A university's mobile robotics lab needs a tracked robot chassis for its practical courses. Student teams put a small computer and two cameras on it and write the software that drives it over lab floors, carpet, door sills and ramps. It steers by running its two tracks at different speeds. The software must be able to measure how far each track has run.

Students also maintain it. Each track must open, come off and go back with hand tools while every wheel stays in place, and track wear must be taken up by adjustment. The lab wants the chassis delivered standing on its opened tracks, because closing and tensioning them is the first exercise. The battery must come out for charging without dismantling anything. One hand switch must cut all power.

The robot works in dry, heated rooms with ordinary dust, through the seasonal changes in humidity.

The maker is a small builder of laboratory equipment. It has machining, sheet and panel cutting, bending, welding, 3D printing and electronics assembly, and it buys castings, mouldings, drives and standard parts from the trade.

| Need | Target or limit |
|---|---|
| Quantity | 20 a year |
| Size, tracks closed, without payload | at most 420 long, 480 wide, 185 mm high |
| Mass without payload | at most 5 kg |
| Payload | 0.5 kg |
| Speed on a level floor | at least 0.5 m/s |
| Ramp to climb and turn on, with payload | 20° |
| Ground clearance between the tracks | at least 35 mm |
| Battery | 14.8 V lithium pack, to suit the lab's chargers |
| Running time at 60 W average draw | 1 h |
| Supply to the computer | 5 V, 3.5 A, barrel plug 5.5 × 2.1 mm |
| Link to the computer | USB |

**Design reasoning**

I size the drive at the limits of the brief: 5 kg plus 0.5 kg, or 54 N. A 20° ramp takes 54 × sin 20° = 18.5 N, so 9 N a track. Turning on the spot scrubs the tracks sideways. With 268 mm between the floor wheels and a friction of 0.8, the moment is 54 × 0.8 × 0.268 / 4 = 2.9 N·m. Over track centres of 341.5 mm that is 8.5 N a track. Turning on the ramp therefore needs up to about 18 N from one track.

**Keeping the motors off the floor**

The obvious layout drives one of the floor wheels. A gearmotor strong enough is about 40 mm across, and on a wheel axis 47 mm up its underside would hang 27 mm over the floor. The brief wants 35 mm. I raise the drive wheel 80 mm above the two idlers instead, so each track runs round a triangle. The two motors lie in line across the robot, with 58 mm between their encoders. The price is that the track wraps the drive wheel by only 55°, so it has to be kept taut.

The idlers carry nine track pitches. Seven would bring the heads of the axle screws down to 34 mm, and nine leaves them at 43 mm.

**A track that opens at one pin**

A moulded rubber track would need its own tool for 40 tracks a year, and it doesn't open. I buy friction-top modular conveyor belt: polypropylene rows of 27.2 mm pitch, 76 mm wide, with a rubber face and acetal hinge rods. Thirty rows make a track. The last hinge gets a turned acetal rod with an E-clip at each end, so pliers open the loop.

The gearmotor gives 218 rpm free and 0.6 N·m rated. On a sprocket of six pitches, one turn is 163 mm, which makes 0.59 m/s and 0.6 / 0.0272 = 22 N. Five pitches would run at 0.49 m/s, too slow. Nine, like the idlers, would pull only 15 N. Six it is.

The sprockets and idlers are acetal discs used in pairs, with staggered teeth that follow the belt's slanted ribs. They come to 80 and 160 discs a year, so they are milled from bar; moulding would need two tools.

**A wooden frame that has to hold its axles**

The frame needs about 0.25 m² of panel. In 5 mm plywood that weighs 0.85 kg, and in 2 mm aluminium 1.35 kg. Plywood is also stiffer in bending: E·t³ is about 8 × 125 = 1000 against 70 × 8 = 560. It is cut by laser, and tabs and slots locate it without bending or welding.

Two decks and four side plates make the box. Each deck has webs that pass through the inner plates and end in tabs in the outer ones. M3 screws pull the inner plates against the decks, with nuts in T-slots. The plates stand 61.5 mm apart, inside the belt's width. Plates outside the belt would need a bay of about 85 mm, to clear the closing rods, and add some 47 mm to the robot's width. As it is, the belt runs over their edges, and a taut track clears them by 1.7 mm.

The decks' top faces are 47.5 mm apart. The filter's capacitors, among the tallest parts under the upper deck, stand 38.6 mm high in a space of 42.5. The gearboxes pass 0.75 mm above that deck, and the encoders hang into an opening in it.

Each idler turns on two 688 ball bearings round a fixed, hollow stainless axle. One M4 × 80 screw clamps the axle between both plates, in slots that let it move 1.5 mm in and 6.5 out. Moving both axles through their slots takes up 16 mm along the floor and about 13 mm in the upper runs. That is more than one row, so a worn track can lose a row and be tensioned again.

The frame is sized for the motor's own peak of 1.8 N·m, which lies above its current limit. The track then pulls 1.8 / 0.0236 = 76 N, and both runs load an idler with 153 N. Wood dries and settles, and a plain nut would lose its clamp. A disc spring under the nut clamps the joint with 480 N, and still with about 320 N once the wood has shrunk by 0.1 mm. With four rubbing faces and a friction of 0.3 it holds 4 × 0.3 × 480 = 576 N. On shrunken wood that falls to 4 × 0.3 × 320 = 384 N, still above the idler's 153 N. Under the 12 mm washer at the screw's head the wood sees about 8 MPa in the middle of the slot, which I want to test over a dry winter.

**A motor shaft that stops short of the track's middle**

The shaft is 20 mm long, so the sprocket sits 12.75 mm inboard of the track's centre. An aluminium hub carries both discs on a flat, and a set screw locks it to the shaft. If the outer disc takes all 76 N, 31.5 mm from the mounting face, the shaft bends at 76 × 31.5 / 50 = 48 MPa. C45 steel endures some 250 MPa in reversed bending, and about half that at the flat's edge. The gearbox's outer bearing then carries 76 × 40.5 / 9 = 340 N. That must be confirmed with the gearmotor's supplier. A stainless ring under the four motor screws spreads their load on the plywood.

**Thirteen amps and a ten-amp switch**

Two motors at their peak of 5.6 A each and 2 A for the electronics would make 13.2 A, and a handy rocker switch is rated at 10 A. It could break only the gate drive of a main transistor, but if the transistor failed closed, the switch would cut nothing. So I limit each motor to 3.5 A. That still pulls 1.8 × 3.5 / 5.6 / 0.0236 = 48 N, and a track slips at 54 × 0.8 = 43 N even under the robot's whole weight. The total is then 2 × 3.5 + 2 = 9 A, and the rocker, rated 10 A at 24 V DC, breaks the battery current itself. A 10 A fuse and 16 A terminals go with it. The transistor stays behind the switch, to fill the capacitors slowly and to cut off a flat pack. A 5 Ah pack holds 14.8 × 5 = 74 Wh.

Five boards share the work: power, filter, USB, controller and a dual motor bridge. The bridge gives the motors 12 V at most. A bought converter makes 5 V at 4 A for the computer. Each encoder has 400 lines, about 0.02 mm of track a line.

Once the power is off the bridge can't short the motors, and on a ramp the robot could roll down on a student. A relay on the bridge board therefore rests with a closed contact across each motor, which slows the robot to at most 18.5 / 2 × 0.0272 / 1.8 × 0.59 = 0.08 m/s at 20°. It opens only while the motor supply is above 12.5 V. Driven down the ramp, the robot runs at up to 0.59 + 0.08 = 0.67 m/s, and its motors then give back 12 × 0.67 / 0.59 = 13.6 V, which could hold the relay open. A 10 A diode on the bridge board, between the relay's feed and the bridges, keeps that voltage from the coil. It also keeps it from the battery, so the bridges short the motors whenever their own side of the diode passes 18 V. The relay's contacts are rated at 8 A, against 5.6 × 0.67 / 0.59 = 6.4 A from a motor.

Power leads arch from the power board over the upper deck and down through its opening to keyed plugs on the bridge. Encoder wires are tied in loops above the deck.

**Putting it together**

Boards, converter and battery cradle go on the lower deck first, then the uprights and upper deck, then the inner plates. Each motor is lowered into the opening and pushed outward into its plate. Hubs and sprockets follow, then the idlers and outer plates. The battery slides in from the front and is held by a hook-and-loop pad and the cradle, so it comes out the same way. The chassis leaves standing on its open tracks with the two closing rods under it.

To tension a track, the axle nuts are turned from outside, half a turn past finger-tight. The screw heads sit under the deck and need an offset driver.

**Against the brief**

- Quantity: met; no piece needs a mould of its own.
- Size: met against 420 × 480 × 185 mm. Length is 366 mm, or 379 with the axles fully out. Width is 428 mm over the axle screws, and height about 164 mm.
- Mass: 4.3 kg by estimate, though the parts add up to about 4.7 of the 5 allowed, without the boards' small parts and the wedges; to be weighed.
- Payload: 0.5 kg is only 5 N on the upper deck. At the tip of its 60 mm tongue, even without the front upright, that bends the wood between the holes at 5 × 60 / 335 = 0.9 MPa, and plywood bears over 20; met.
- Speed: 0.59 m/s free leaves 15% for belt drag; to be tested.
- Ramp: 22 N rated against 18 N needed, before belt drag, and the rubber must grip at 0.36 to climb and at more to turn; to be tested.
- Clearance: met, 43 mm at the axle screw heads.
- Carpet and door sills: not shown. The lab has yet to name its highest sill, and both need a driving test.
- Battery voltage: met, four cells of 3.7 V make 14.8. Whether the pack's plugs suit the lab's chargers must be asked.
- Running time: 60 of 74 Wh; met on nominal capacity, to be tested on an aged pack. Below 60 / 74 = 81% of its capacity a pack misses the hour and must be replaced.
- Computer supply and USB: met on ratings, 4 A against 3.5.
- Track opening, wear adjustment, battery removal and travel measurement: provided as described.
- Single switch: met on ratings; it breaks the battery current itself, with 10 A at 24 V DC against 9 A at 16.8 V and a 10 A fuse.

Some weak spots stay open. The short wrap and the inboard sprocket depend on a taut track, and there is no sprung tensioner; one must be added if a track skips teeth at its 48 N. A slack track rubs on the plates. Braking is by shorting the motors, which won't hold the robot parked on a ramp. No robot leaves without two rubber wedges in its box, one for the downhill end of each track; they aren't in the model yet. Whether they grip at 20° is to be tested, and so is the relay, by switching off at full speed down the ramp. Nothing is sealed, but ordinary dry dust asks for no more than the shields on the idlers' bearings. One encoder loop lies on the upper deck ahead of the motors, so the computer needs standoffs of about 20 mm. A grid of 66 holes for them, 10 mm apart, is cut with the deck, at its front and clear of the battery: a drill in the lab would come out only 7.5 mm above the pack, which takes 35 of the 42.5 mm with its pad. A computer whose own holes don't match the grid needs a plate between.

design.py (build123d, millimetres) builds the pieces and their assembly, and ends with product, the parts list, where each made piece names the folder of its shop programs. Its other words: bodies: what moves as one, the first standing still; joins: how the copies of a body hold; joints: a tree, each at 0 in the pose drawn; couples: gears, screws, belts and cables; cables: drawn only; order: each copy with the way it comes from, and how far; show: about six seconds of the product at work; beside: lies by the product; yearly: how many are made in a year; spec: the ratings, loads, sizes and flows of such a product; drives: what moves each axis; tools: tool points with their payload. Part 1 of 3:

FILE: design.py
"""Tracked robot chassis: a plywood frame with two gearmotors, standing on its two opened tracks. Front is +x."""
import cmath
import math
from bisect import bisect
from functools import cache
from itertools import accumulate

from build123d import *


UP = (Align.CENTER, Align.CENTER, Align.MIN)
DOWN = (Align.CENTER, Align.CENTER, Align.MAX)
SIDES = {"left": 1, "right": -1}

# Track: friction-top modular belt, bought by the length with its rods. A link's origin lies between its hinges, and its ribs face +z.
PITCH = 27.2
LINKS = 30
EYES = 9
EYE_PITCH = 8.5
EYE_W = 4
EYE_R = 4.3
HINGE_HOLE = 4.85
HOLE_SPACING = PITCH - 0.2  # takes up most of the hinges' play, so that a taut track keeps its pitch
TRACK_W = EYES * EYE_PITCH - (EYE_PITCH / 2 - EYE_W)
RIB_W = 2
RIB_FOOT, RIB_TOP = -4.8, 3.3
BAR_W = 2.2
BAR_TOP = 2.3
FACE_L = 17.2
FACE_T = 1.4
FACE_Z = -6
FINGER_X = 12.5
DRAFT = 0.6
TREAD_T = 4  # the tread faces the floor
STUD_H = 1.4
STUD_ROWS = 6
STUD_STEP = 3.8
STUD_GAP = 0.8  # taken off each tip of a diamond
ROD_D = 4.6
ROD_GRIP = TRACK_W + 0.2
ROD_HEAD_D = 7.4
ROD_HEAD_H = 1.4
CLIP = (3.2, 7, 0.6)  # E-clip DIN 6799: groove, outside, thickness; one at each end of a closing rod
CLIP_GROOVE = CLIP[2] + 0.05
ROD_END = 3  # beyond a groove
ROD_LEAD = (1.5, 30)  # length and angle of the lead-in, which draws the eyes into line
CLOSING_L = ROD_GRIP + 2 * (CLIP_GROOVE + ROD_END)
HINGE_Z = TREAD_T - FACE_Z
HINGE_RANGE = [-38, 140]  # backward and inward, until two rows meet
REAR_HINGE_X = -13.5 * PITCH
GROUND_LINK = 17  # stays on the floor while the track is wrapped and run
SHOW_PITCHES, SHOW_STEPS = 6, 8

# Wheels: two staggered teeth to a belt pitch
IDLER_PITCHES = 9
IDLER_DRUM = 66
IDLER_TIP = 80
IDLER_SADDLE = IDLER_DRUM + 2 * (EYE_R - BAR_TOP)
IDLER_W = 15
IDLER_RECESS = 54  # clears the T-slot screws over the whole take-up
SPROCKET_PITCHES = 6
SPROCKET_DRUM = 38
SPROCKET_TIP = 55
SPROCKET_SADDLE = 42.5  # carries a row's cross bar with both its hinges on the pitch circle
SPROCKET_W = 16
SPROCKET_RECESS = 35  # clears the motor's clamp ring and screws
SPROCKET_WELL = (20, 6)  # takes the hub's flange or the end washer
KEY_WAY = (6, 4)  # a hexagon key reaches the set screw through it
RECESS_H = 3
DISC_GAP = 2  # between a disc and its plate
TOOTH_FROM = 3.1
TOOTH_T = 4
TOOTH_W = 4
TOOTH_STAGGER = 1.2
CORNER_R = 1.6
TOOTH_TIP_R = 1.2
TOOTH_Z = 7.5  # from the recessed face to the middle of the teeth
TOOTH_HANDS = ([1], [1, -1], [-1])
TOOTH_LEVELS = sorted(TOOTH_Z + stagger + side for stagger in (-TOOTH_STAGGER, TOOTH_STAGGER) for side in (-TOOTH_W / 2, TOOTH_W / 2))
EDGE = 0.4

# Axes
WHEELBASE = 268
AXLE_Z = HINGE_Z + EYE_R + IDLER_DRUM / 2
MOTOR_X = -38
MOTOR_RISE = 80
MOTOR_Z = AXLE_Z + MOTOR_RISE

# Plywood frame
PLY = 5
PLY_PLAY = 0.2  # in tab and slot joints
DECK = 270
LOWER_TOP = AXLE_Z + 11.5
DECK_STEP = 47.5
UPPER_TOP = LOWER_TOP + DECK_STEP
UPPER_X = (-85.5, 49.5)
TONGUE = (60, 120)
OPENING = (40, 90)
MOUNT_X, MOUNT_PITCH, MOUNT_HOLES = 69, 10, (6, 11)  # for the computer's standoffs, clear of the battery and the front upright
BAY = 61.5  # between an inner and an outer plate
INNER_Y = DECK / 2
BAY_Y = INNER_Y + PLY
OUTER_Y = BAY_Y + BAY
TRACK_Y = BAY_Y + BAY / 2
LOWER_WEB = (-75, 75)
UPPER_WEB = (-65.5, 28.5)
NOTCH_X = -6.5
NOTCH_Y = (144, 185)
WEB_TAB = 20  # two on each web, into the outer plate
WEB_TAB_IN = 20
PLATE_END_R = 30
PLATE_TOP_R = 17.5  # a taut track clears the plates' edges by 1.7 or more
T_SLOT = (3.2, 30)
T_POCKET = (10, 3)  # wider than its nut, which a screwdriver's blade wedges while the screw is drawn tight
T_POCKETS = (10, 20)
T_IN = 15
LOWER_T = (T_IN - DECK / 2, DECK / 2 - T_IN)
UPPER_T = (UPPER_X[0] + T_IN, UPPER_X[1] - T_IN)
UPRIGHT_L = 50
UPRIGHT_TAB = (40, 4)
UPRIGHTS = [(102, 0, 90), (MOTOR_X, 57.5, 0), (MOTOR_X, -57.5, 0)]  # x, y, heading
EDGE_SCREW_Y = INNER_Y - 4
LOWER_EDGE_X = (-78, -26, 26, 78)
UPPER_EDGE_X = (17,)
M3_HOLE = 3.6
M4_HOLE = 4.5
TAKE_UP = (-1.5, 6.5)  # each axle slides so far in and out; both together take up more than one row, which can then come out

# Washers: bore, outside, thickness. Those on plywood are large, so that the wood keeps the screws' preload
FRAME_WASHER = (3.2, 9, 0.8)
AXLE_WASHER = (4.3, 12, 1)
PENNY_WASHER = (4.3, 16, 1.2)
SPRING_WASHER = (4.2, 12, 0.6)  # a disc spring, which keeps an axle clamped in its slots as the wood dries and settles
SPRING_FREE, SPRING_FITTED = 1, 0.75  # its height; the nut is drawn up half a turn past finger-tight, about 0.4 N m
CLAMP_RING = (19.5, 33, 1.5)  # one washer for a motor's four screws
CLAMP_HOLE = 3.4

# Idler spool. One screw clamps both plates to the ends of the hollow axle; the bearings' outer rings are pressed home, and the inner rings
# float on the axle between its spacers. Bearings
BEARING = (8, 16, 5)  # 688-2Z
BEARING_RING = 10.6
SPACER_L = 2
SPACER_BORE = 8.1
END_PLAY = 0.3
AXLE_L = BAY - 2 * PENNY_WASHER[2]
SLEEVE_D = 22
SLEEVE_L = AXLE_L - 2 * SPACER_L - END_PLAY
SHOULDER = BAY / 2 - DISC_GAP - IDLER_W  # from the middle to a disc
SLEEVE_BORE = 13.5
SEAT_D = 20
SEAT_FLAT = 9.3
SEAT_PRESS = 0.08
SEAT_KNURL = (6, 12.5)  # from the sleeve's end; it keeps the acetal disc on as its press fit creeps, and is drawn plain
FLAT_PLAY = 0.1
SEAT_FLOOR = SLEEVE_L / 2 - BEARING[2]  # from the middle
BEARING_SEAT = BEARING[1] - 0.01  # M7
AXLE_D = 10
AXLE_BODY = 2 * SEAT_FLOOR - 1  # stays clear of the inner rings
JOURNAL_D = BEARING[0] - 0.02
AXLE_BORE = 4.3
AXLE_SCREW_L = 80
LEAD_IN = 0.3
CHAMFER = 0.5

# Drive hub
SHAFT_D = 8
SHAFT_L = 20
SHAFT_FLAT = 3
HUB_BORE = 16
HUB_D = HUB_BORE - 0.06
HUB_FLAT = 7
HUB_FLANGE = (18, 7.2)
HUB_L = HUB_FLANGE[1] + 2 * (SPROCKET_W - SPROCKET_WELL[1]) - 0.3
HUB_SCREW_Z = 3.8
SPROCKET_Y = BAY_Y + DISC_GAP
HUB_Y = SPROCKET_Y + SPROCKET_WELL[1] - HUB_FLANGE[1]
HUB_BORE_L = INNER_Y + SHAFT_L - HUB_Y  # the shaft's end stops on the bore's floor, which puts the teeth in the belt's lanes
HUB_WASHER_Y = SPROCKET_Y + 2 * SPROCKET_W - SPROCKET_WELL[1]

# Gearmotor: the mounting face lies on z = 0, the shaft points to +z
GEARBOX_D = 40.5
BOSS = (18, 3)
MOTOR_PCD = 26
MOTOR_TAP = 7
FLANGE_Z, RING_Z, ADAPTER_Z, NECK_Z, SLEEVE_Z, CAN_Z = -12.5, -26.5, -34.5, -36.5, -72.5, -93.5
CAN_D = 38
CAN_WALL = 1.2
FLUX_D = 39.4
TIE_R = 17.6
MODULE = 0.6
RING_TEETH = 48
SUN_TEETH = (12, 18)  # first and second stage
PLANET_TEETH = [(RING_TEETH - sun) // 2 for sun in SUN_TEETH]
STAGE_RATIO = [1 + RING_TEETH / sun for sun in SUN_TEETH]
ORBIT = [MODULE * (sun + planet) / 2 for sun, planet in zip(SUN_TEETH, PLANET_TEETH)]
PLANET_Z = (-26.3, -19.3)
PLANET_W = 4.4
PLANET_PIN = 3
CARRIER = (25, 2)
MESH_GAP = 0.1  # gears are drawn at their pitch circles
OUTPUT_BEARING = (14, 4)
OUTPUT_BEARING_Z = (-11, -2)
ROTOR_SHAFT = 3.2
ARMATURE = (25, -73, -47)
COMMUTATOR = (9, -87, -80)
ENCODER_W = 26
ENCODER_DROP = 29
ENCODER_NOTCH = (7.5, 4.4)  # in the band, on top
ENCODER_Z = (-97, -99.5, -104.5, -106)
TAB_Y = 16.5
PUSH_ON_L = 23

# Battery and converter
BATTERY = (143, 50, 33)
BATTERY_AT = (10.5, 100)
NOSE = (6, -24, 18.5)  # where the leads leave: past the front end, y and z
SLEEVE_T = 0.6
PAD = (20, 62, 2)
PAD_X = 58
CRADLE = (68, 14)  # the pack's tail slides into it; its nose is peeled off the pad and drawn out forward
CRADLE_TAB = 64
CRADLE_PLAY = 2
CRADLE_X = -40
CONVERTER = (96.5, 42.5, 29.5)
CONVERTER_AT = (59, -95.5)
CASE_T = 0.8
SEAM = 0.4
VENT_D = 4.3
VENT_PITCH = 6.6
EAR = (11, 9)
EAR_HOLES = [(x * (CONVERTER[0] - EAR[0]) / 2, y * (CONVERTER[1] / 2 + 5)) for x in (-1, 1) for y in (-1, 1)]
CONVERTER_PLUG = (10, 9.6, 9.6)
CONVERTER_PLUG_AT = (-4.5, 16)  # y and z on the case

# Circuit boards: sizes, the place of the middle on the lower deck, and places on the board
PCB = 1.6
GRID = 2.54
GRID_HOLE = 1
BOARD_HOLE = 3.2
STANDOFF = 10
TALL_STANDOFF = 25
SPACER_SCREW_L = 20
TERMINAL_PITCH = 5.08
TERMINAL_HOLE = 1.3
PLUGGABLE_HOLE = 1.4  # 5.08 mm pluggable headers have square pins of 1.0
VH_PITCH, VH_PIN, VH_HOLE, VH_BASE, VH_H = 3.96, 1.14, 1.7, 3.2, 16.5  # JST VH, 10 A
HEADER_PITCH = 2.5
HEADER_H = 10
POWER_BOARD, POWER_AT = (46, 59), (-109, 74.5)
POWER_HOLES = [(-1.5, -23.5), (-1.5, 23.5)]
SWITCH_AT, SWITCH_CUT = (-13.5, 0), (13, 19.4)  # cut-out of a 21 x 15 rocker switch in a panel of 1.25 to 2
SWITCH_BODY = (12.7, 18.9)
SWITCH_PADS, SWITCH_PAD_HOLE = [(18.5, -12), (18.5, -16)], 1.9
SWITCH_TABS = (0, 7)
SWITCH_DEPTH = 12.5
INLET_AT, OUTLET_AT = (6, 23), (8.5, -8)
OUTLET_H = 23
FUSE_AT, FUSE_LEGS, FUSE_HOLE = (17, 11.2), (3.4, 9.92), 1.78  # holder of a mini blade fuse, under the board
USB_BOARD, USB_AT = (28, 38), (-106.5, 2.5)
USB_HOLES = [(x * 4 * GRID, y * 6 * GRID) for x in (-1, 1) for y in (-1, 1)]
MODULE_PINS = [(GRID * (i - 4.5), GRID * y) for y in (-3, 3) for i in range(6)]
MODULE_H = 7.5
SERIAL_AT = (2.5 * GRID + 0.5, 0)
FILTER_BOARD, FILTER_AT = (41, 81), (-87, -87)
FILTER_HOLES = [(-16.5, 36.5), (-13.5, -35), (16, 36.5), (16, -36.5)]
CHOKE, CHOKE_AT, CHOKE_LEADS = (24.5, 23), (-7.5, 1.5), 7 * GRID
CAPACITOR, CAPACITORS_AT, CAPACITOR_LEADS = (16, 27), [(-1.5, 21.5), (-1.5, -19)], 7.5
FILTER_IN_AT, FILTER_OUT_AT = (-2.5, 35.5), (14.5, -3)
CONTROL_BOARD, CONTROL_AT = (52, 90), (-57, 3.5)
CONTROL_HOLES = [(x * 22, y * 41) for x in (-1, 1) for y in (-1, 1)]
ENCODER_HEADERS = [(-21.5, 29), (-21.5, 13)]
SERIAL_HEADER = (-10, -1)
PROGRAM_SOCKET, SPARE_HEADER = (-19.5, -4), (-19.5, -17)  # of unlike series and pin count, so that neither takes the other's lead
MATCH_PITCH, MATCH_ROWS, MATCH_HOLE = 1.27, 2.54, 0.8  # the programming socket: TE Micro-MaTch 215079-6, six staggered pins
MATCH_KEY, MATCH_KEY_HOLE = (1.8, 1.4), 1.5  # from pin 1; the plug's peg goes through the board, so that it fits one way round only
SUPPLY_HEADERS = [(-11, -35), (10, -20)]  # logic supply and battery sense
CONTROL_LINK, LINK_POLES = (21.5, 21), 10
BRIDGE_BOARD, BRIDGE_AT = (60, 76), (1, 0)  # its three power plugs stand under the upper deck's opening
BRIDGE_HOLES = [(x * 26, y * 34) for x in (-1, 1) for y in (-1, 1)]
BRIDGE_SUPPLY = (-25, 0)
BRIDGE_MOTORS = [(-25, 20), (-25, -20)]
BRIDGE_LINK = (25.5, 0)
RELAY, RELAY_AT = (29, 12.7, 15.7), (3, -22)
RELAY_PINS = [(x, y) for x in (-12.5, 2.5, 7.5, 12.5) for y in (-3.75, 3.75)]

# Loose connectors
BULLET = (46, 8, 9.5)  # housing of two 4 mm bullet contacts: length, barrel, spacing
BATTERY_CONNECTOR_AT = (85, INNER_Y - 4.5, LOWER_TOP + 19)
LEAD_CONNECTOR_AT, LEAD_CONNECTOR_HEADING = (130, 49.5, LOWER_TOP + BULLET[1] / 2), 33
BARREL_AT, BARREL_HEADING = (269.5, 42, 4.5), -74


def row(count, pitch):
    return [pitch * (i - (count - 1) / 2) for i in range(count)]


def around(radius, count, start=0):
    return [(radius * math.cos(a), radius * math.sin(a)) for a in (math.radians(start + 360 * i / count) for i in range(count))]


# ---------------------------------------------------------------- plywood

def web_tabs(web):
    return web[0] + WEB_TAB_IN, web[1] - WEB_TAB_IN


def web_outline(web):
    """Both webs of a deck, which pass through the inner plates, and their tabs."""
    with BuildSketch() as outline:
        with Locations((sum(web) / 2, 0)):
            Rectangle(web[1] - web[0], 2 * OUTER_Y)
        with Locations(*[(x, 0) for x in web_tabs(web)]):
            Rectangle(WEB_TAB, 2 * (OUTER_Y + PLY))
    return outline.sketch


def deck_cuts(t_slots, edge_screws):
    """What both decks have: T-slots with two nut pockets, edge screw holes and the uprights' slots."""
    with BuildSketch() as cuts:
        for side in SIDES.values():
            with Locations(*[(x, side * (INNER_Y - T_SLOT[1] / 2)) for x in t_slots]):
                Rectangle(*T_SLOT)
            with Locations(*[(x, side * (INNER_Y - depth)) for x in t_slots for depth in T_POCKETS]):
                Rectangle(*T_POCKET)
            with Locations(*[(x, side * EDGE_SCREW_Y) for x in edge_screws]):
                Circle(M3_HOLE / 2)
        with Locations(*[Location((x, y), heading) for x, y, heading in UPRIGHTS]):
            Rectangle(UPRIGHT_TAB[0] + PLY_PLAY, PLY + PLY_PLAY)
    return cuts.sketch


def on_deck(centre, places):
    return [(centre[0] + x, centre[1] + y) for x, y in places]


SPACER_POSTS = on_deck(USB_AT, USB_HOLES) + on_deck(FILTER_AT, FILTER_HOLES)
LOW_POSTS = on_deck(CONTROL_AT, CONTROL_HOLES) + on_deck(BRIDGE_AT, BRIDGE_HOLES)
TALL_POSTS = on_deck(POWER_AT, POWER_HOLES)
CONVERTER_BOLTS = on_deck(CONVERTER_AT, EAR_HOLES)


def make_lower_deck():
    web, cuts = web_outline(LOWER_WEB), deck_cuts(LOWER_T, LOWER_EDGE_X)
    with BuildPart() as deck:
        with BuildSketch():
            Rectangle(DECK, DECK)
            add(web)
            add(cuts, mode=Mode.SUBTRACT)
            with Locations(*SPACER_POSTS, *LOW_POSTS, *TALL_POSTS, *CONVERTER_BOLTS):
                Circle(M3_HOLE / 2, mode=Mode.SUBTRACT)
            with Locations((CRADLE_X, BATTERY_AT[1])):
                Rectangle(PLY + PLY_PLAY, CRADLE_TAB + PLY_PLAY, mode=Mode.SUBTRACT)
        extrude(amount=PLY)
    return deck.part


def make_upper_deck():
    web, cuts = web_outline(UPPER_WEB), deck_cuts(UPPER_T, UPPER_EDGE_X)
    with BuildPart() as deck:
        with BuildSketch():
            with Locations((sum(UPPER_X) / 2, 0)):
                Rectangle(UPPER_X[1] - UPPER_X[0], DECK)
            with Locations((UPPER_X[1], 0)):
                Rectangle(*TONGUE, align=(Align.MIN, Align.CENTER))
            add(web)
            with Locations(*[(NOTCH_X, side * sum(NOTCH_Y) / 2) for side in SIDES.values()]):  # room for the sprockets
                Rectangle(NOTCH_X - UPPER_WEB[0], NOTCH_Y[1] - NOTCH_Y[0], align=(Align.MAX, Align.CENTER), mode=Mode.SUBTRACT)
            with Locations((MOTOR_X, 0)):
                Rectangle(*OPENING, mode=Mode.SUBTRACT)
            with Locations((MOUNT_X, 0)), GridLocations(MOUNT_PITCH, MOUNT_PITCH, *MOUNT_HOLES):
                Circle(M3_HOLE / 2, mode=Mode.SUBTRACT)
            add(cuts, mode=Mode.SUBTRACT)
        extrude(amount=PLY)
    return deck.part


def plate_outline():
    """A rounded triangle about the three wheel axes, with the axle screws' slots; the sketch's y is the height over the floor."""
    wheels = [(Vector(WHEELBASE / 2, AXLE_Z), PLATE_END_R), (Vector(MOTOR_X, MOTOR_Z), PLATE_TOP_R), (Vector(-WHEELBASE / 2, AXLE_Z), PLATE_END_R)]
    corners = []
    for (a, ra), (b, rb) in zip(wheels, wheels[1:] + wheels[:1]):
        out = (b - a).normalized().rotate(Axis.Z, -math.degrees(math.acos((ra - rb) / (b - a).length)))
        corners.append((a + out * ra, b + out * rb))
    with BuildSketch() as outline:
        with BuildLine():
            for (start, end), (following, _) in zip(corners, corners[1:] + corners[:1]):
                Line(start, end)
                TangentArc(end, following, tangent=end - start)
        make_face()
        with Locations(*[(x, AXLE_Z) for x in row(2, WHEELBASE + sum(TAKE_UP))]):
            SlotCenterToCenter(TAKE_UP[1] - TAKE_UP[0], M4_HOLE, mode=Mode.SUBTRACT)
    return outline.sketch


def make_inner_plate():
    outline = plate_outline()
    with BuildPart() as plate:
        with BuildSketch():
            add(outline)
            for web, t_slots, top in ((LOWER_WEB, LOWER_T, LOWER_TOP), (UPPER_WEB, UPPER_T, UPPER_TOP)):
                with Locations((sum(web) / 2, top - PLY / 2)):
                    Rectangle(web[1] - web[0] + PLY_PLAY, PLY + PLY_PLAY, mode=Mode.SUBTRACT)
                with Locations(*[(x, top - PLY / 2) for x in t_slots]):
                    Circle(M3_HOLE / 2, mode=Mode.SUBTRACT)
            with Locations((MOTOR_X, MOTOR_Z)):  # gearbox face: boss 18, four M3 on a circle of 26
                Circle((BOSS[0] + PLY_PLAY) / 2, mode=Mode.SUBTRACT)
                with PolarLocations(MOTOR_PCD / 2, 4, 45):
                    Circle(M3_HOLE / 2, mode=Mode.SUBTRACT)
        extrude(amount=PLY)
    return plate.part


def make_outer_plate():
    outline = plate_outline()
    with BuildPart() as plate:
        with BuildSketch():
            add(outline)
            for web, top in ((LOWER_WEB, LOWER_TOP), (UPPER_WEB, UPPER_TOP)):
                with Locations(*[(x, top - PLY / 2) for x in web_tabs(web)]):
                    Rectangle(WEB_TAB + PLY_PLAY, PLY + PLY_PLAY, mode=Mode.SUBTRACT)
        extrude(amount=PLY)
    return plate.part


def make_upright():
    with BuildPart() as upright:
        with BuildSketch():
            Rectangle(UPRIGHT_L, DECK_STEP - PLY)
            Rectangle(UPRIGHT_TAB[0], DECK_STEP - PLY + 2 * UPRIGHT_TAB[1])
        extrude(amount=PLY)
    return upright.part


def make_battery_cradle():
    """The deck's top lies on the sketch's y = 0."""
    with BuildPart() as cradle:
        with BuildSketch():
            Rectangle(*CRADLE, align=(Align.CENTER, Align.MIN))
            Rectangle(CRADLE_TAB, PLY, align=(Align.CENTER, Align.MAX))
            with Locations((0, PAD[2])):
                RectangleRounded(BATTERY[1] + 2 * CRADLE_PLAY, BATTERY[2], 3, align=(Align.CENTER, Align.MIN), mode=Mode.SUBTRACT)
        extrude(amount=PLY)
    return cradle.part


# ---------------------------------------------------------------- tracks

def eye_places(x):
    """The eyes of the two ends are offset by half their pitch, so that rows interleave."""
    return [(end * x, y + end * EYE_PITCH / 4) for end in (-1, 1) for y in row(EYES, EYE_PITCH)]


def link_side():
    """Both rows of eyes seen from the side: round, on feet that reach down to the face."""
    hinge = PITCH / 2
    with BuildSketch() as eyes:
        with Locations((hinge, 0)):
            Circle(EYE_R)
        Polygon((FACE_L / 2 - 0.4, FACE_Z), (FINGER_X, FACE_Z), (hinge + 1, -EYE_R + 0.6), (hinge, 0), (hinge - EYE_R + 0.1, 0.9), align=None)
        mirror(about=Plane.YZ)
    return eyes.sketch


def link_body():
    """A link before its hinge holes are cored."""
    eyes = link_side()
    hinge, lane, knee = PITCH / 2, EYE_PITCH / 4, PITCH / 2 - EYE_R
    height = EYE_R - FACE_Z
    rib = [(-FINGER_X, -lane), (-knee, -lane), (knee, lane), (FINGER_X, lane)]
    with BuildPart() as link:
        with BuildSketch(Plane.XY.offset(FACE_Z)):
            with Locations(*eye_places(hinge)):
                Rectangle(3 * EYE_R, EYE_W)
        extrude(amount=height + 1, taper=DRAFT)
        with BuildSketch(Plane.XZ):
            add(eyes)
        extrude(amount=TRACK_W, both=True, mode=Mode.INTERSECT)
        with BuildSketch(Plane.XY.offset(FACE_Z)):
            Rectangle(FACE_L, TRACK_W)
        extrude(amount=FACE_T)
        with BuildSketch(Plane.XY.offset(RIB_FOOT)):
            with GridLocations(1, EYE_PITCH, 1, EYES):
                Polygon(*[(x, y - RIB_W / 2) for x, y in rib], *[(x, y + RIB_W / 2) for x, y in reversed(rib)], align=None)
        extrude(amount=RIB_TOP - RIB_FOOT, taper=DRAFT)
        with BuildSketch(Plane.XY.offset(FACE_Z + FACE_T)):
            Rectangle(BAR_W, TRACK_W)
        extrude(amount=BAR_TOP - FACE_Z - FACE_T, taper=DRAFT)
    return link.part


def make_track_link():
    body = link_body()
    with BuildPart() as link:
        add(body)
        with BuildSketch(Plane.XZ):
            with GridLocations(HOLE_SPACING, 1, 2, 1):
                Circle(HINGE_HOLE / 2)
        extrude(amount=TRACK_W, both=True, mode=Mode.SUBTRACT)
    return link.part


def make_tread():
    """The rubber face, in its link's coordinates."""
    long, wide = STUD_STEP - STUD_GAP, EYE_PITCH / 2 - STUD_GAP
    studs = [(x, y + (1 if i % 2 else -1) * EYE_PITCH / 4) for i, x in enumerate(row(STUD_ROWS, STUD_STEP)) for y in row(EYES, EYE_PITCH)]
    with BuildPart() as tread:
        with BuildSketch(Plane.XY.offset(FACE_Z)):
            Rectangle(FACE_L - 0.4, TRACK_W - 0.4)
            with Locations(*eye_places(FINGER_X - 3)):
                Rectangle(5.6, EYE_W - 0.4)
        extrude(amount=-TREAD_T, taper=1)
        with BuildSketch(Plane.XY.offset(FACE_Z - TREAD_T)):  # grooves between diamond studs
            Rectangle(PITCH, TRACK_W)
            with Locations(*studs):
                Polygon((long, 0), (0, wide), (-long, 0), (0, -wide), align=None, mode=Mode.SUBTRACT)
            with Locations(*eye_places(FINGER_X - 1.5)):
                Rectangle(3, EYE_W, mode=Mode.SUBTRACT)
        extrude(amount=STUD_H, mode=Mode.SUBTRACT)
    return tread.part


def make_hinge_rod():
    with BuildPart() as rod:
        Cylinder(ROD_HEAD_D / 2, ROD_GRIP + 2 * ROD_HEAD_H)
        fillet(rod.edges().filter_by(GeomType.CIRCLE), 0.5)
        with BuildSketch():
            Circle(ROD_HEAD_D)
            Circle(ROD_D / 2, mode=Mode.SUBTRACT)
        extrude(amount=ROD_GRIP / 2, both=True, mode=Mode.SUBTRACT)
    return rod.part


def make_closing_rod():
    """The track's master pin: it goes in from either side, and comes out again once a clip is off."""
    with BuildPart() as rod:
        Cylinder(ROD_D / 2, CLOSING_L)
        chamfer(rod.edges().filter_by(GeomType.CIRCLE), ROD_LEAD[0], angle=ROD_LEAD[1], reference=rod.faces().filter_by(GeomType.CYLINDER)[0])
        with BuildSketch(*[Plane.XY.offset(z) for z in row(2, ROD_GRIP + CLIP_GROOVE)]):
            Circle(ROD_D)
            Circle(CLIP[0] / 2, mode=Mode.SUBTRACT)
        extrude(amount=CLIP_GROOVE / 2, both=True, mode=Mode.SUBTRACT)
    return rod.part


def make_clip():
    """Its mouth faces +x."""
    groove, outside, thickness = CLIP
    with BuildPart() as clip:
        with BuildSketch():
            Circle(outside / 2)
            Circle(groove / 2, mode=Mode.SUBTRACT)
            Polygon((0, -1.35), (1.6, -1.35), (outside / 2, -2), (outside / 2, 2), (1.6, 1.35), (0, 1.35), align=None, mode=Mode.SUBTRACT)
            with Locations((-0.6, -1.4), (-0.6, 1.4)):
                Circle(0.9, mode=Mode.SUBTRACT)
        extrude(amount=thickness)
    return clip.part


# ---------------------------------------------------------------- wheels

def tooth_row(pitches, drum, saddle, tip, hands):
    """The drum with its teeth. A link's cross bar lies on +x, and a hand of 1 or -1 is the tooth to that side of it."""
    with BuildSketch() as teeth:
        if len(hands) == 2:  # where the rows overlap, a saddle between the two teeth carries the cross bar
            with PolarLocations(0, pitches):
                Rectangle(saddle / 2, 2 * TOOTH_FROM + TOOTH_T, align=(Align.MIN, Align.CENTER))
            Circle(saddle / 2, mode=Mode.INTERSECT)
        with PolarLocations(0, pitches):
            with Locations(*[(0, hand * (TOOTH_FROM + TOOTH_T / 2)) for hand in hands]):
                Rectangle(tip, TOOTH_T, align=(Align.MIN, Align.CENTER))
        Circle(drum / 2)
        Circle(tip / 2, mode=Mode.INTERSECT)
        fillet([v for v in teeth.vertices() if abs(math.hypot(v.X, v.Y) - tip / 2) < 0.01], TOOTH_TIP_R)
        fillet([v for v in teeth.vertices() if min(abs(math.hypot(v.X, v.Y) - r) for r in (drum / 2, saddle / 2)) < 0.001 and abs(v.Y) > 0.01], CORNER_R)
    return teeth.sketch


def d_section(diameter, flat):
    with BuildSketch() as section:
        Circle(diameter / 2)
        with Locations((flat, 0)):
            Rectangle(diameter, diameter, align=(Align.MIN, Align.CENTER), mode=Mode.SUBTRACT)
        fillet(section.vertices(), CORNER_R)
    return section.sketch


def toothed_disc(pitches, drum, saddle, tip, width, recesses, bore, flat):
    """The recessed face lies on z = 0. The teeth stand in two staggered rows, which overlap in the middle."""
    rows = [tooth_row(pitches, drum, saddle, tip, hands) for hands in TOOTH_HANDS]
    hole = d_section(bore, flat)
    with BuildPart() as disc:
        Cylinder(drum / 2, width, align=UP)
        chamfer(disc.edges().filter_by(GeomType.CIRCLE), EDGE)
        for teeth, bottom, top in zip(rows, TOOTH_LEVELS, TOOTH_LEVELS[1:]):
            with BuildSketch(Plane.XY.offset(bottom)):
                add(teeth)
            extrude(amount=top - bottom)
        for diameter, depth in recesses:
            Cylinder(diameter / 2, depth, align=UP, mode=Mode.SUBTRACT)
        extrude(hole, amount=width, mode=Mode.SUBTRACT)
    return disc.part


def make_idler_disc():
    return toothed_disc(IDLER_PITCHES, IDLER_DRUM, IDLER_SADDLE, IDLER_TIP, IDLER_W, [(IDLER_RECESS, RECESS_H)], SEAT_D, SEAT_FLAT)


def make_sprocket_disc():
    body = toothed_disc(SPROCKET_PITCHES, SPROCKET_DRUM, SPROCKET_SADDLE, SPROCKET_TIP, SPROCKET_W, [(SPROCKET_RECESS, RECESS_H), SPROCKET_WELL], HUB_BORE, HUB_FLAT)
    with BuildPart() as disc:
        add(body)
        Box(SPROCKET_TIP / 2, *KEY_WAY, align=(Align.MIN, Align.CENTER, Align.MIN), mode=Mode.SUBTRACT)
    return disc.part


def make_idler_sleeve():
    end, seat, bearing = SLEEVE_L / 2, (SEAT_D + SEAT_PRESS) / 2, BEARING_SEAT / 2
    with BuildPart() as sleeve:
        with BuildSketch(Plane.XZ):
            Polygon((SLEEVE_BORE / 2, 0), (SLEEVE_D / 2, 0), (SLEEVE_D / 2, SHOULDER), (seat, SHOULDER), (seat, end - CHAMFER), (seat - CHAMFER, end),
                    (bearing + LEAD_IN, end), (bearing, end - LEAD_IN), (bearing, SEAT_FLOOR), (SLEEVE_BORE / 2, SEAT_FLOOR), align=None)
        revolve(axis=Axis.Z)
        with Locations((SEAT_FLAT - FLAT_PLAY, 0, SHOULDER)):  # the flats keep both discs' teeth in phase
            Box(SEAT_D, SEAT_D, IDLER_W, align=(Align.MIN, Align.CENTER, Align.MIN), mode=Mode.SUBTRACT)
        mirror(about=Plane.XY)
    return sleeve.part


def make_idler_axle():
    end, shoulder, journal, bore = AXLE_L / 2, AXLE_BODY / 2, JOURNAL_D / 2, AXLE_BORE / 2
    with BuildPart() as axle:
        with BuildSketch(Plane.XZ):
            Polygon((bore, 0), (AXLE_D / 2, 0), (AXLE_D / 2, shoulder), (journal, shoulder), (journal, end - LEAD_IN), (journal - LEAD_IN, end),
                    (bore + LEAD_IN, end), (bore, end - LEAD_IN), align=None)
        revolve(axis=Axis.Z)
        mirror(about=Plane.XY)
    return axle.part


def ring(bore, outside, length):
    with BuildPart() as part:
        with BuildSketch():
            Circle(outside / 2)
            Circle(bore / 2, mode=Mode.SUBTRACT)
        extrude(amount=length)
    return part.part


def make_axle_spacer():
    return ring(SPACER_BORE, BEARING_RING, SPACER_L)


def make_bearing_inner():
    return ring(BEARING[0], BEARING_RING, BEARING[2])


def make_bearing_outer():
    with BuildPart() as outer:
        Cylinder(BEARING[1] / 2, BEARING[2], align=UP)
        Cylinder(BEARING_RING / 2 + 0.05, BEARING[2], align=UP, mode=Mode.SUBTRACT)
        with Locations((0, 0, 0), (0, 0, BEARING[2])):  # the shields stand back
            Cylinder(BEARING[1] / 2 - 1.2, 0.6, mode=Mode.SUBTRACT)
    return outer.part


def make_drive_hub():
    flange, body = HUB_FLANGE[0] / 2, HUB_D / 2
    with BuildPart() as hub:
        with BuildSketch(Plane.XZ):  # reamed for the motor's shaft from one end, tapped M6 from the other
            Polygon((SHAFT_D / 2 + CHAMFER, 0), (flange, 0), (flange, HUB_FLANGE[1]), (body, HUB_FLANGE[1]), (body, HUB_L - CHAMFER), (body - CHAMFER, HUB_L),
                    (3, HUB_L), (3, HUB_BORE_L), (SHAFT_D / 2 - 0.1, HUB_BORE_L), (SHAFT_D / 2, HUB_BORE_L - CHAMFER), (SHAFT_D / 2, CHAMFER), align=None)
        revolve(axis=Axis.Z)
        with Locations((HUB_FLAT - FLAT_PLAY, 0, HUB_FLANGE[1])):
            Box(HUB_D, HUB_D, HUB_L, align=(Align.MIN, Align.CENTER, Align.MIN), mode=Mode.SUBTRACT)
        with Locations(Location((0, 0, HUB_SCREW_Z), (0, 90, 0))):  # M4 set screw, on the flat's side and so in line with the disc's key way
            Cylinder(2, flange + 1, align=UP, mode=Mode.SUBTRACT)
    return hub.part


def make_clamp_ring():
    bore, outside, thickness = CLAMP_RING
    with BuildPart() as clamp:
        with BuildSketch():
            Circle(outside / 2)
            Circle(bore / 2, mode=Mode.SUBTRACT)
            with PolarLocations(MOTOR_PCD / 2, 4, 45):
                Circle(CLAMP_HOLE / 2, mode=Mode.SUBTRACT)
        extrude(amount=thickness)
    return clamp.part


# ---------------------------------------------------------------- gearmotor, a bought unit

def revolved(*outline):
    with BuildPart() as part:
        with BuildSketch(Plane.XZ):
            Polygon(*outline, align=None)
        revolve(axis=Axis.Z)
    return part.part


def make_gearbox_flange():
    r, seat = GEARBOX_D / 2, OUTPUT_BEARING[0] / 2
    body = revolved((seat, FLANGE_Z), (r, FLANGE_Z), (r, -0.6), (r - 0.6, 0), (BOSS[0] / 2, 0), (BOSS[0] / 2, BOSS[1] - 0.4), (BOSS[0] / 2 - 0.4, BOSS[1]), (5, BOSS[1]), (5, BOSS[1] - 1), (seat, BOSS[1] - 1))
    with BuildPart() as flange:
        add(body)
        with PolarLocations(MOTOR_PCD / 2, 4, 45):
            Cylinder(1.5, MOTOR_TAP, align=DOWN, mode=Mode.SUBTRACT)
        with PolarLocations(TIE_R + 0.4, 4, 45):  # notches for the tie screws' heads
            Box(6, 5, 5, align=DOWN, mode=Mode.SUBTRACT)
        with PolarLocations(TIE_R, 4, 45):
            Cylinder(1.25, -FLANGE_Z, align=DOWN, mode=Mode.SUBTRACT)
    return flange.part


def make_gearbox_ring():
    with BuildPart() as gear:
        with BuildSketch(Plane.XY.offset(RING_Z)):
            Circle(GEARBOX_D / 2)
            Circle(MODULE * RING_TEETH / 2, mode=Mode.SUBTRACT)
            with PolarLocations(TIE_R, 4, 45):
                Circle(1.25, mode=Mode.SUBTRACT)
        extrude(amount=FLANGE_Z - RING_Z)
    return gear.part


def make_gearbox_adapter():
    r = GEARBOX_D / 2
    body = revolved((6, ADAPTER_Z), (r - 1, ADAPTER_Z), (r, ADAPTER_Z + 1), (r, RING_Z), (6, RING_Z))
    with BuildPart() as adapter:
        add(body)
        with Locations((0, 0, RING_Z)), PolarLocations(TIE_R, 4, 45):
            Cylinder(1.25, 6, align=DOWN, mode=Mode.SUBTRACT)
    return adapter.part


def make_gearbox_tie_screws():
    with BuildPart() as screws:
        with Locations((0, 0, -5)), PolarLocations(TIE_R, 4, 45):
            Cylinder(2.1, 2.2, align=UP)
            Cylinder(1.25, -RING_Z, align=DOWN)
    return screws.part


def make_output_bearings():
    with BuildPart() as bearings:
        with Locations(*[(0, 0, z) for z in OUTPUT_BEARING_Z]):
            Cylinder(OUTPUT_BEARING[0] / 2, OUTPUT_BEARING[1], align=UP)
            Cylinder(SHAFT_D / 2 + 0.02, OUTPUT_BEARING[1], align=UP, mode=Mode.SUBTRACT)
    return bearings.part


def carrier(stage):
    """A planet carrier with its three pins."""
    with BuildPart() as part:
        with Locations((0, 0, PLANET_Z[stage] + PLANET_W + 0.1)):
            Cylinder(CARRIER[0] / 2, CARRIER[1], align=UP)
            with PolarLocations(ORBIT[stage], 3):
                Cylinder(PLANET_PIN / 2, PLANET_W, align=DOWN)
    return part.part


def make_output_shaft():
    top = PLANET_Z[1] + PLANET_W + CARRIER[1]
    plate = carrier(1)
    shaft = revolved((0, top), (5, top), (5, OUTPUT_BEARING_Z[0] - 0.1), (SHAFT_D / 2, OUTPUT_BEARING_Z[0] - 0.1), (SHAFT_D / 2, 2.1), (4.7, 2.1), (4.7, 2.9), (SHAFT_D / 2, 2.9),
                     (SHAFT_D / 2, SHAFT_L - CHAMFER), (SHAFT_D / 2 - CHAMFER, SHAFT_L), (0, SHAFT_L))
    with BuildPart() as output:
        add([plate, shaft])
        with Locations((0, SHAFT_FLAT, PLY)):
            Box(SHAFT_D, SHAFT_D, SHAFT_L, align=(Align.CENTER, Align.MIN, Align.MIN), mode=Mode.SUBTRACT)
    return output.part


def make_sun_carrier():
    plate = carrier(0)
    with BuildPart() as sun:
        add(plate)
        with Locations((0, 0, PLANET_Z[1] + PLANET_W)):
            Cylinder(MODULE * SUN_TEETH[1] / 2, PLANET_W + 1, align=DOWN)
    return sun.part


def planet(stage):
    return ring(PLANET_PIN + 0.06, MODULE * PLANET_TEETH[stage] - MESH_GAP, PLANET_W)


def make_first_planet():
    return planet(0)


def make_second_planet():
    return planet(1)


def make_rotor():
    """Pinion, shaft, wound armature, commutator and the encoder's code disc."""
    shaft, pinion, core, copper = ROTOR_SHAFT / 2, MODULE * SUN_TEETH[0] / 2, ARMATURE[0] / 2, COMMUTATOR[0] / 2
    top, disc = PLANET_Z[0] + PLANET_W - 0.1, (ENCODER_Z[1] + ENCODER_Z[2]) / 2
    body = revolved((0, top), (pinion, top), (pinion, top - 7), (shaft, top - 7), (shaft, ADAPTER_Z - 4.2), (3, ADAPTER_Z - 4.2), (3, ARMATURE[2] + 6), (core - 3, ARMATURE[2] + 5), (core, ARMATURE[2]),
                    (core, ARMATURE[1]), (core - 3, ARMATURE[1] - 5), (copper, COMMUTATOR[2]), (copper, COMMUTATOR[1]), (3, COMMUTATOR[1]), (3, CAN_Z + 4.2), (shaft, CAN_Z + 4.2), (shaft, disc + 2), (3, disc + 2),
                    (3, disc + 0.2), (11, disc + 0.2), (11, disc - 0.2), (3, disc - 0.2), (3, ENCODER_Z[3]), (0, ENCODER_Z[3]))
    with BuildPart() as rotor:
        add(body)
        with Locations((0, 0, ARMATURE[1])), PolarLocations(core, 5):  # winding slots
            Box(5, 2, ARMATURE[2] - ARMATURE[1], align=UP, mode=Mode.SUBTRACT)
    return rotor.part


def make_motor_can():
    r, bush = CAN_D / 2, ROTOR_SHAFT / 2 + 0.02
    body = revolved((bush, ADAPTER_Z + 3), (6, ADAPTER_Z + 3), (6, ADAPTER_Z), (r - 1.5, ADAPTER_Z), (r - 0.8, NECK_Z), (r - 0.8, NECK_Z - 2), (r, NECK_Z - 2.8), (r, CAN_Z + 1), (r - CAN_WALL, CAN_Z + 1),
                    (r - CAN_WALL, NECK_Z - 3), (r - 2.4, NECK_Z), (4.5, NECK_Z), (4.5, ADAPTER_Z - 4), (bush, ADAPTER_Z - 4))
    with BuildPart() as can:
        add(body)
        with Locations((0, 0, NECK_Z - 1)), PolarLocations(r, 8, 22.5):  # staking dents
            Box(2.4, 3, 1.2, mode=Mode.SUBTRACT)
        with Locations((0, 0, ARMATURE[2] + 1)), PolarLocations(r, 4, 45):  # dents that locate the magnets
            Box(1, 1.8, 2.6, mode=Mode.SUBTRACT)
    return can.part


def make_motor_magnets():
    with BuildPart() as magnets:
        with BuildSketch(Plane.XY.offset(ARMATURE[1] - 2)):
            Circle(CAN_D / 2 - CAN_WALL)
            Circle(ARMATURE[0] / 2 + 0.5, mode=Mode.SUBTRACT)
            Rectangle(10, CAN_D, mode=Mode.SUBTRACT)
        extrude(amount=ARMATURE[2] - ARMATURE[1] + 4)
    return magnets.part


def make_motor_end_cap():
    """Black sleeve and end cap, with the rear bush, two brushes and two 4.8 mm tabs."""
    r, bush = FLUX_D / 2, ROTOR_SHAFT / 2 + 0.02
    body = revolved((bush, CAN_Z), (r - 0.5, CAN_Z), (r, CAN_Z + 0.5), (r, SLEEVE_Z), (CAN_D / 2, SLEEVE_Z), (CAN_D / 2, CAN_Z + 1), (CAN_D / 2 - CAN_WALL, CAN_Z + 1), (CAN_D / 2 - CAN_WALL, CAN_Z + 4), (bush, CAN_Z + 4))
    with BuildPart() as cap:
        add(body)
        with Locations((0, 0, CAN_Z + 4)), PolarLocations(14, 2, 90):
            Box(4, 6, 9, align=UP)
            with Locations((-4.7, 0, 6)):
                Box(9.4, 4, 4)
        with Locations(*[(0, y, CAN_Z) for y in row(2, 2 * TAB_Y)]):
            Box(4.8, 0.8, 7, align=DOWN)
    return cap.part


def encoder_outline(inset=0):
    with BuildSketch() as outline:
        Circle(ENCODER_W / 2 - inset)
        Rectangle(ENCODER_DROP - inset, ENCODER_W - 2 * inset, align=(Align.MAX, Align.CENTER))
    return outline.sketch


def make_encoder_housing():
    outline = encoder_outline()
    with BuildPart() as housing:
        with Locations((0, 0, CAN_Z)):
            Cylinder(ENCODER_W / 2 - 1, CAN_Z - ENCODER_Z[0], align=DOWN)
        for top, bottom in (ENCODER_Z[:2], ENCODER_Z[2:]):
            with BuildSketch(Plane.XY.offset(bottom)):
                add(outline)
            extrude(amount=top - bottom)
        with Locations((-ENCODER_DROP, 0, ENCODER_Z[2])):  # the optical reader
            Box(ENCODER_DROP - 12, ENCODER_W - 2, ENCODER_Z[1] - ENCODER_Z[2], align=(Align.MIN, Align.CENTER, Align.MIN))
        with Locations((ENCODER_W / 2 - 0.3, 0, ENCODER_Z[2])):  # the cover's latch, in the band's notch
            Box(1.2, ENCODER_NOTCH[0] - 3, ENCODER_NOTCH[1], align=(Align.MAX, Align.CENTER, Align.MIN))
        with Locations((0, 0, CAN_Z)):
            Cylinder(3.5, CAN_Z - ENCODER_Z[3], align=DOWN, mode=Mode.SUBTRACT)
        with Locations((0, 0, ENCODER_Z[3])):
            Cylinder(6.5, 0.5, align=UP, mode=Mode.SUBTRACT)
        with Locations((-ENCODER_DROP, 0, (ENCODER_Z[1] + ENCODER_Z[2]) / 2)):  # five-pole plug
            Box(7, 5 * GRID, 2.8, align=(Align.MAX, Align.CENTER, Align.CENTER))
    return housing.part


def make_encoder_band():
    outer, inner = encoder_outline(), encoder_outline(1)
    with BuildPart() as band:
        with BuildSketch(Plane.XY.offset(ENCODER_Z[2])):
            add(outer)
            add(inner, mode=Mode.SUBTRACT)
            Rectangle(2 * ENCODER_DROP, ENCODER_W - 2, align=(Align.MAX, Align.CENTER), mode=Mode.SUBTRACT)
        extrude(amount=ENCODER_Z[1] - ENCODER_Z[2])
        with Locations((0, 0, ENCODER_Z[2])):
            Box(ENCODER_W, *ENCODER_NOTCH, align=(Align.MIN, Align.CENTER, Align.MIN), mode=Mode.SUBTRACT)
    return band.part


def make_push_on():
    """Insulated receptacle for a 4.8 x 0.8 tab; the wire leaves toward -z."""
    with BuildPart() as sleeve:
        with BuildSketch():
            SlotOverall(6.4, 3.4)
        extrude(amount=-9)
        with Locations((0, 0, -9)):
            Cylinder(2.1, PUSH_ON_L - 9, align=DOWN)
        Box(4.8, 0.76, 7.5, align=DOWN, mode=Mode.SUBTRACT)
    return sleeve.part


# ---------------------------------------------------------------- battery, converter, connectors

def make_battery():
    with BuildPart() as pack:
        Box(*BATTERY, align=UP)
        fillet(pack.edges(), 3)
        with BuildSketch(Plane.YZ.offset(BATTERY[0] / 2)):  # the sleeve's open end
            with Locations((0, BATTERY[2] / 2)):
                RectangleRounded(BATTERY[1] - 9, BATTERY[2] - 10, 9)
        extrude(amount=-SLEEVE_T, mode=Mode.SUBTRACT)
        with BuildSketch(Plane.YZ.offset(BATTERY[0] / 2 - 8)):  # the sleeve drawn out round the leads
            with Locations((NOSE[1] + 6, NOSE[2] - 1)):
                RectangleRounded(13, 26, 3)
        with BuildSketch(Plane.YZ.offset(BATTERY[0] / 2 + NOSE[0])):
            with Locations(NOSE[1:]):
                RectangleRounded(6.4, 16, 3)
        loft()
    return pack.part


def make_battery_pad():
    with BuildPart() as pad:
        with BuildSketch():
            SlotOverall(PAD[1], PAD[0], rotation=90)
        extrude(amount=PAD[2])
    return pad.part


def make_converter_case():
    length, width, height = CONVERTER
    with BuildPart() as case:
        Box(*CONVERTER, align=UP)
        fillet(case.edges().filter_by(Axis.X).group_by(Axis.Z)[-1], 1.2)
        with Locations((0, 0, height / 2)):
            Box(*[size - 2 * CASE_T for size in CONVERTER], mode=Mode.SUBTRACT)
        with BuildSketch():  # four slotted ears
            with GridLocations(length - EAR[0], width + EAR[1] - 2, 2, 2):
                RectangleRounded(EAR[0], EAR[1] + 2, 1.5)
            with Locations(*[(x, y + math.copysign(3, y)) for x, y in EAR_HOLES]):
                SlotCenterToCenter(6, M3_HOLE, rotation=90, mode=Mode.SUBTRACT)
        extrude(amount=CASE_T)
        with Locations((0, 0, height)), GridLocations(VENT_PITCH, VENT_PITCH, 6, 4):
            Cylinder(VENT_D / 2, 2 * CASE_T, align=DOWN, mode=Mode.SUBTRACT)
        with BuildSketch(Plane.XZ):
            with Locations((0, height / 2 + 2)), GridLocations(VENT_PITCH, VENT_PITCH, 6, 3):
                Circle(VENT_D / 2)
        extrude(amount=width, both=True, mode=Mode.SUBTRACT)
        with BuildSketch(*[Plane.YZ.offset(x) for x in row(2, length)]):  # seams between the cover and the base's end walls
            Rectangle(width - 2 * CASE_T, height - CASE_T, align=(Align.CENTER, Align.MIN))
            Rectangle(width - 2 * (CASE_T + SEAM), height - CASE_T - SEAM, align=(Align.CENTER, Align.MIN), mode=Mode.SUBTRACT)
        extrude(amount=SEAM, both=True, mode=Mode.SUBTRACT)
        with Locations((length / 2, 7, CONVERTER_PLUG_AT[1] - 4)):  # mini USB socket
            Box(4, 8, 4, mode=Mode.SUBTRACT)
    return case.part


def make_converter_board():
    with BuildPart() as board:
        with Locations((0, 0, CASE_T)):
            with GridLocations(CONVERTER[0] - 14, CONVERTER[1] - 12, 2, 2):
                Cylinder(2.5, 6, align=UP)
            with Locations((0, 0, 6)):
                Box(CONVERTER[0] - 6, CONVERTER[1] - 5, PCB, align=UP)
                Box(18, 18, 11, align=UP)
                with GridLocations(38, 11, 2, 3):
                    Cylinder(5, 15, align=UP)
    return board.part


def make_converter_plug():
    """Four-pole latching plug, standing out along +x."""
    with BuildPart() as plug:
        Box(*CONVERTER_PLUG, align=(Align.MIN, Align.CENTER, Align.CENTER))
        with Locations((0, 0, CONVERTER_PLUG[2] / 2)):
            Box(7, 3.4, 2, align=(Align.MIN, Align.CENTER, Align.MIN))
    return plug.part

def make_bullet_connector():
    length, barrel, spacing = BULLET
    with BuildPart() as housing:
        with BuildSketch(Plane.YZ):
            with GridLocations(spacing, 1, 2, 1):
                Circle(barrel / 2)
        extrude(amount=length / 2, both=True)
        for x in row(2, length - 14):  # grip grooves and the bridges between the barrels
            for groove in row(4, 2.6):
                with BuildSketch(Plane.YZ.offset(x + groove)):
                    with GridLocations(spacing, 1, 2, 1):
                        Circle(barrel / 2 + 0.2)
                        Circle(barrel / 2 - 0.35, mode=Mode.SUBTRACT)
                extrude(amount=0.4, both=True, mode=Mode.SUBTRACT)
            with Locations((x, 0, 0)):
                Box(13, spacing / 2, barrel / 2)
        for x, y in zip(row(2, length - 27), row(2, spacing)):  # the two halves meet at a different place on each barrel
            with BuildSketch(Plane.YZ.offset(x)):
                with Locations((y, 0)):
                    Circle(barrel / 2 + 0.2)
                    Circle(barrel / 2 - 0.7, mode=Mode.SUBTRACT)
            extrude(amount=SEAM, both=True, mode=Mode.SUBTRACT)
    return housing.part


def make_barrel_grip():
    body = revolved((0, 0), (2.9, 0), (3.4, 13), (4.5, 14), (4.5, 36), (3.8, 38), (0, 38))
    with BuildPart() as grip:
        add(body)
        with BuildSketch(*[Plane.XY.offset(7 + z) for z in row(4, 2.6)]):  # the strain relief's ribs
            Circle(4)
            Circle(2.5, mode=Mode.SUBTRACT)
        extrude(amount=0.5, both=True, mode=Mode.SUBTRACT)
    return grip.part


def make_barrel_contact():
    """5.5 x 2.1 mm power plug."""
    return revolved((0, 38), (2.75, 38), (2.75, 51.5), (2.3, 52), (1.05, 52), (1.05, 42), (0, 42))


def cable_tie(bundle):
    with BuildPart() as tie:
        with BuildSketch():
            Circle(bundle / 2 + 1)
            with Locations((bundle / 2 + 2, 0)):
                Rectangle(4, 4.5)
            Circle(bundle / 2, mode=Mode.SUBTRACT)
        extrude(amount=1.25, both=True)
    return tie.part


# ---------------------------------------------------------------- circuit boards and their large parts

def pins(centre, count, pitch, along_y=True):
    return [(centre[0], centre[1] + d) if along_y else (centre[0] + d, centre[1]) for d in row(count, pitch)]


def perforation(size, screws, covered):
    """The prototyping grid, left out round screws and where covered(x, y) says that parts or copper lie."""
    grid = [(x, y) for x in row(int(size[0] / GRID - 0.5), GRID) for y in row(int(size[1] / GRID - 0.5), GRID)]
    return [p for p in grid if not covered(*p) and all(math.dist(p, screw) > 3.6 for screw in screws)]


def board(size, screws, drilled, cut_out=None):
    with BuildPart() as bare:
        with BuildSketch():
            Rectangle(*size)
            for diameter, places in [(BOARD_HOLE, screws), *drilled]:
                with Locations(*places):
                    Circle(diameter / 2, mode=Mode.SUBTRACT)
            if cut_out:
                with Locations(cut_out[0]):
                    RectangleRounded(*cut_out[1], 0.5, mode=Mode.SUBTRACT)
        extrude(amount=PCB)
    return bare.part


POWER_GRID = perforation(POWER_BOARD, POWER_HOLES, lambda x, y: x > 0 or (abs(x - SWITCH_AT[0]) < 8 and abs(y) < 11.5))
USB_GRID = perforation(USB_BOARD, USB_HOLES, lambda x, y: abs(y) < 9.5)
FILTER_GRID = perforation(FILTER_BOARD, FILTER_HOLES, lambda x, y: x > -12.5 and y > -26 or math.dist((x, y), CHOKE_AT) < 11)
CHOKE_PINS = pins(CHOKE_AT, 2, CHOKE_LEADS)
CAPACITOR_PINS = [pins(at, 2, CAPACITOR_LEADS, False) for at in CAPACITORS_AT]
PROGRAM_PINS = [(x + row(2, MATCH_ROWS)[i % 2], y) for i, (x, y) in enumerate(reversed(pins(PROGRAM_SOCKET, 6, MATCH_PITCH)))]


def make_power_board():
    terminals = pins(INLET_AT, 2, TERMINAL_PITCH) + pins(OUTLET_AT, 8, TERMINAL_PITCH)
    fuse = [(FUSE_AT[0] + x, FUSE_AT[1] + y) for x in row(2, FUSE_LEGS[0]) for y in row(2, FUSE_LEGS[1])]
    drilled = [(GRID_HOLE, POWER_GRID), (PLUGGABLE_HOLE, terminals), (SWITCH_PAD_HOLE, SWITCH_PADS), (FUSE_HOLE, fuse)]
    return board(POWER_BOARD, POWER_HOLES, drilled, (SWITCH_AT, SWITCH_CUT))


def make_usb_board():
    return board(USB_BOARD, USB_HOLES, [(GRID_HOLE, USB_GRID + MODULE_PINS + pins(SERIAL_AT, 4, GRID))])


def make_filter_board():
    leads = pins(FILTER_IN_AT, 4, TERMINAL_PITCH, False) + pins(FILTER_OUT_AT, 4, TERMINAL_PITCH) + CHOKE_PINS + sum(CAPACITOR_PINS, [])
    return board(FILTER_BOARD, FILTER_HOLES, [(GRID_HOLE, FILTER_GRID), (TERMINAL_HOLE, leads)])


def make_controller_board():
    headers = [*[(at, 5) for at in ENCODER_HEADERS], (SERIAL_HEADER, 4), *[(at, 2) for at in SUPPLY_HEADERS], (CONTROL_LINK, LINK_POLES)]
    leads = [p for at, poles in headers for p in pins(at, poles, HEADER_PITCH)]
    return board(CONTROL_BOARD, CONTROL_HOLES, [(GRID_HOLE, leads), (MATCH_HOLE, PROGRAM_PINS), (MATCH_KEY_HOLE, on_deck(PROGRAM_PINS[0], [MATCH_KEY]))])


def make_bridge_board():
    power = pins(BRIDGE_SUPPLY, 4, VH_PITCH) + [p for at in BRIDGE_MOTORS for p in pins(at, 2, VH_PITCH)]
    return board(BRIDGE_BOARD, BRIDGE_HOLES, [(VH_HOLE, power), (GRID_HOLE, pins(BRIDGE_LINK, LINK_POLES, HEADER_PITCH)), (TERMINAL_HOLE, on_deck(RELAY_AT, RELAY_PINS))])


def screw_terminal(poles):
    """Pins along y on z = 0; the wires enter from -x."""
    with BuildPart() as block:
        with BuildSketch(Plane.XZ):
            Polygon((-4, 0), (3.6, 0), (3.6, 6.4), (3.2, 10), (-2.6, 10), (-4, 6.4), align=None)
        extrude(amount=poles * TERMINAL_PITCH / 2, both=True)
        with GridLocations(1, TERMINAL_PITCH, 1, poles):
            Cylinder(0.5, 3.8, align=DOWN)
            with Locations((-4, 0, 3.6)):
                Box(5, 3.2, 3.4, mode=Mode.SUBTRACT)
            with Locations((0, 0, 10)):
                Cylinder(1.9, 1.5, align=DOWN, mode=Mode.SUBTRACT)
                Box(3.4, 0.6, 2.3, align=DOWN, mode=Mode.SUBTRACT)
    return block.part


def make_inlet_terminal():
    """Lying two-pole header with its screw plug; the wires enter from +x."""
    with BuildPart() as block:
        with Locations((-3, 0, 0)):
            Box(12, 12, 8.6, align=(Align.MIN, Align.CENTER, Align.MIN))
        with BuildSketch(Plane.XZ):
            Polygon((9, 0.2), (19, 0.2), (19, 10), (17, 15), (10, 15), (9, 11), align=None)
        extrude(amount=TERMINAL_PITCH, both=True)
        with Locations((6.5, 0, 8.6)):  # the plug's latch
            Box(6, 2.6, 1.6, align=UP)
        with GridLocations(1, TERMINAL_PITCH, 1, 2):
            Box(1, 1, 3.8, align=DOWN)
            with Locations((19, 0, 5)):
                Box(5, 3.6, 3.8, mode=Mode.SUBTRACT)
            with Locations((13.5, 0, 15)):
                Cylinder(2, 2, align=DOWN, mode=Mode.SUBTRACT)
                Box(3.4, 0.6, 2.8, align=DOWN, mode=Mode.SUBTRACT)
    return block.part


def make_outlet_terminal():
    """Standing eight-pole header with its screw plug; the wires enter from above."""
    with BuildPart() as block:
        Box(8.6, 8 * TERMINAL_PITCH + 1.6, 12, align=UP)
        with BuildSketch(Plane.XZ):
            Polygon((-3.5, 12), (5, 12), (7, 14), (7, OUTLET_H), (-3, OUTLET_H), (-7, OUTLET_H - 2), (-7, 14), align=None)
        extrude(amount=4 * TERMINAL_PITCH, both=True)
        with Locations((0, 0, OUTLET_H)), GridLocations(1, TERMINAL_PITCH, 1, 7):  # grooves between the poles
            Box(14, SEAM, 2 * SEAM, mode=Mode.SUBTRACT)
        with GridLocations(1, TERMINAL_PITCH, 1, 8):
            Box(1, 1, 3.8, align=DOWN)
            with Locations((2, 0, OUTLET_H)):
                Box(4, 3.6, 5, mode=Mode.SUBTRACT)
            with Locations(Location((-7, 0, 17.5), (0, 90, 0))):
                Cylinder(1.9, 4, mode=Mode.SUBTRACT)
                Box(3.4, 0.6, 5.6, mode=Mode.SUBTRACT)
    return block.part


def header(poles):
    """Shrouded, keyed 2.5 mm header with its plug; pins along y, wires from above."""
    with BuildPart() as part:
        Box(5.8, (poles + 1) * HEADER_PITCH, 7, align=UP)
        Box(4, poles * HEADER_PITCH + 0.8, HEADER_H, align=UP)
        with Locations(*[(-2.9, y, 7) for y in row(2, (poles - 1) * HEADER_PITCH)]):
            Box(1.4, 1, 4, align=DOWN, mode=Mode.SUBTRACT)
        with GridLocations(1, HEADER_PITCH, 1, poles):
            Cylinder(0.35, 3.4, align=DOWN)
    return part.part


def vh_header(poles):
    """JST VH standing header; pins along y, and on -x the wall that keys and locks the plug."""
    with BuildPart() as part:
        with Locations((-3.7, 0, 0)):
            Box(8.5, poles * VH_PITCH, VH_BASE, align=(Align.MIN, Align.CENTER, Align.MIN))
        with BuildSketch(Plane.XZ):
            Polygon((-2, 0), (-2, 9.4), (-3.7, 9.4), (-4.3, 7.8), (-3.7, 7.8), (-3.7, 0), align=None)
        extrude(amount=(poles - 0.6) * VH_PITCH / 2, both=True)
        with Locations((0, 0, -3.7)), GridLocations(1, VH_PITCH, 1, poles):
            Box(VH_PIN, VH_PIN, 14.6, align=UP)
    return part.part
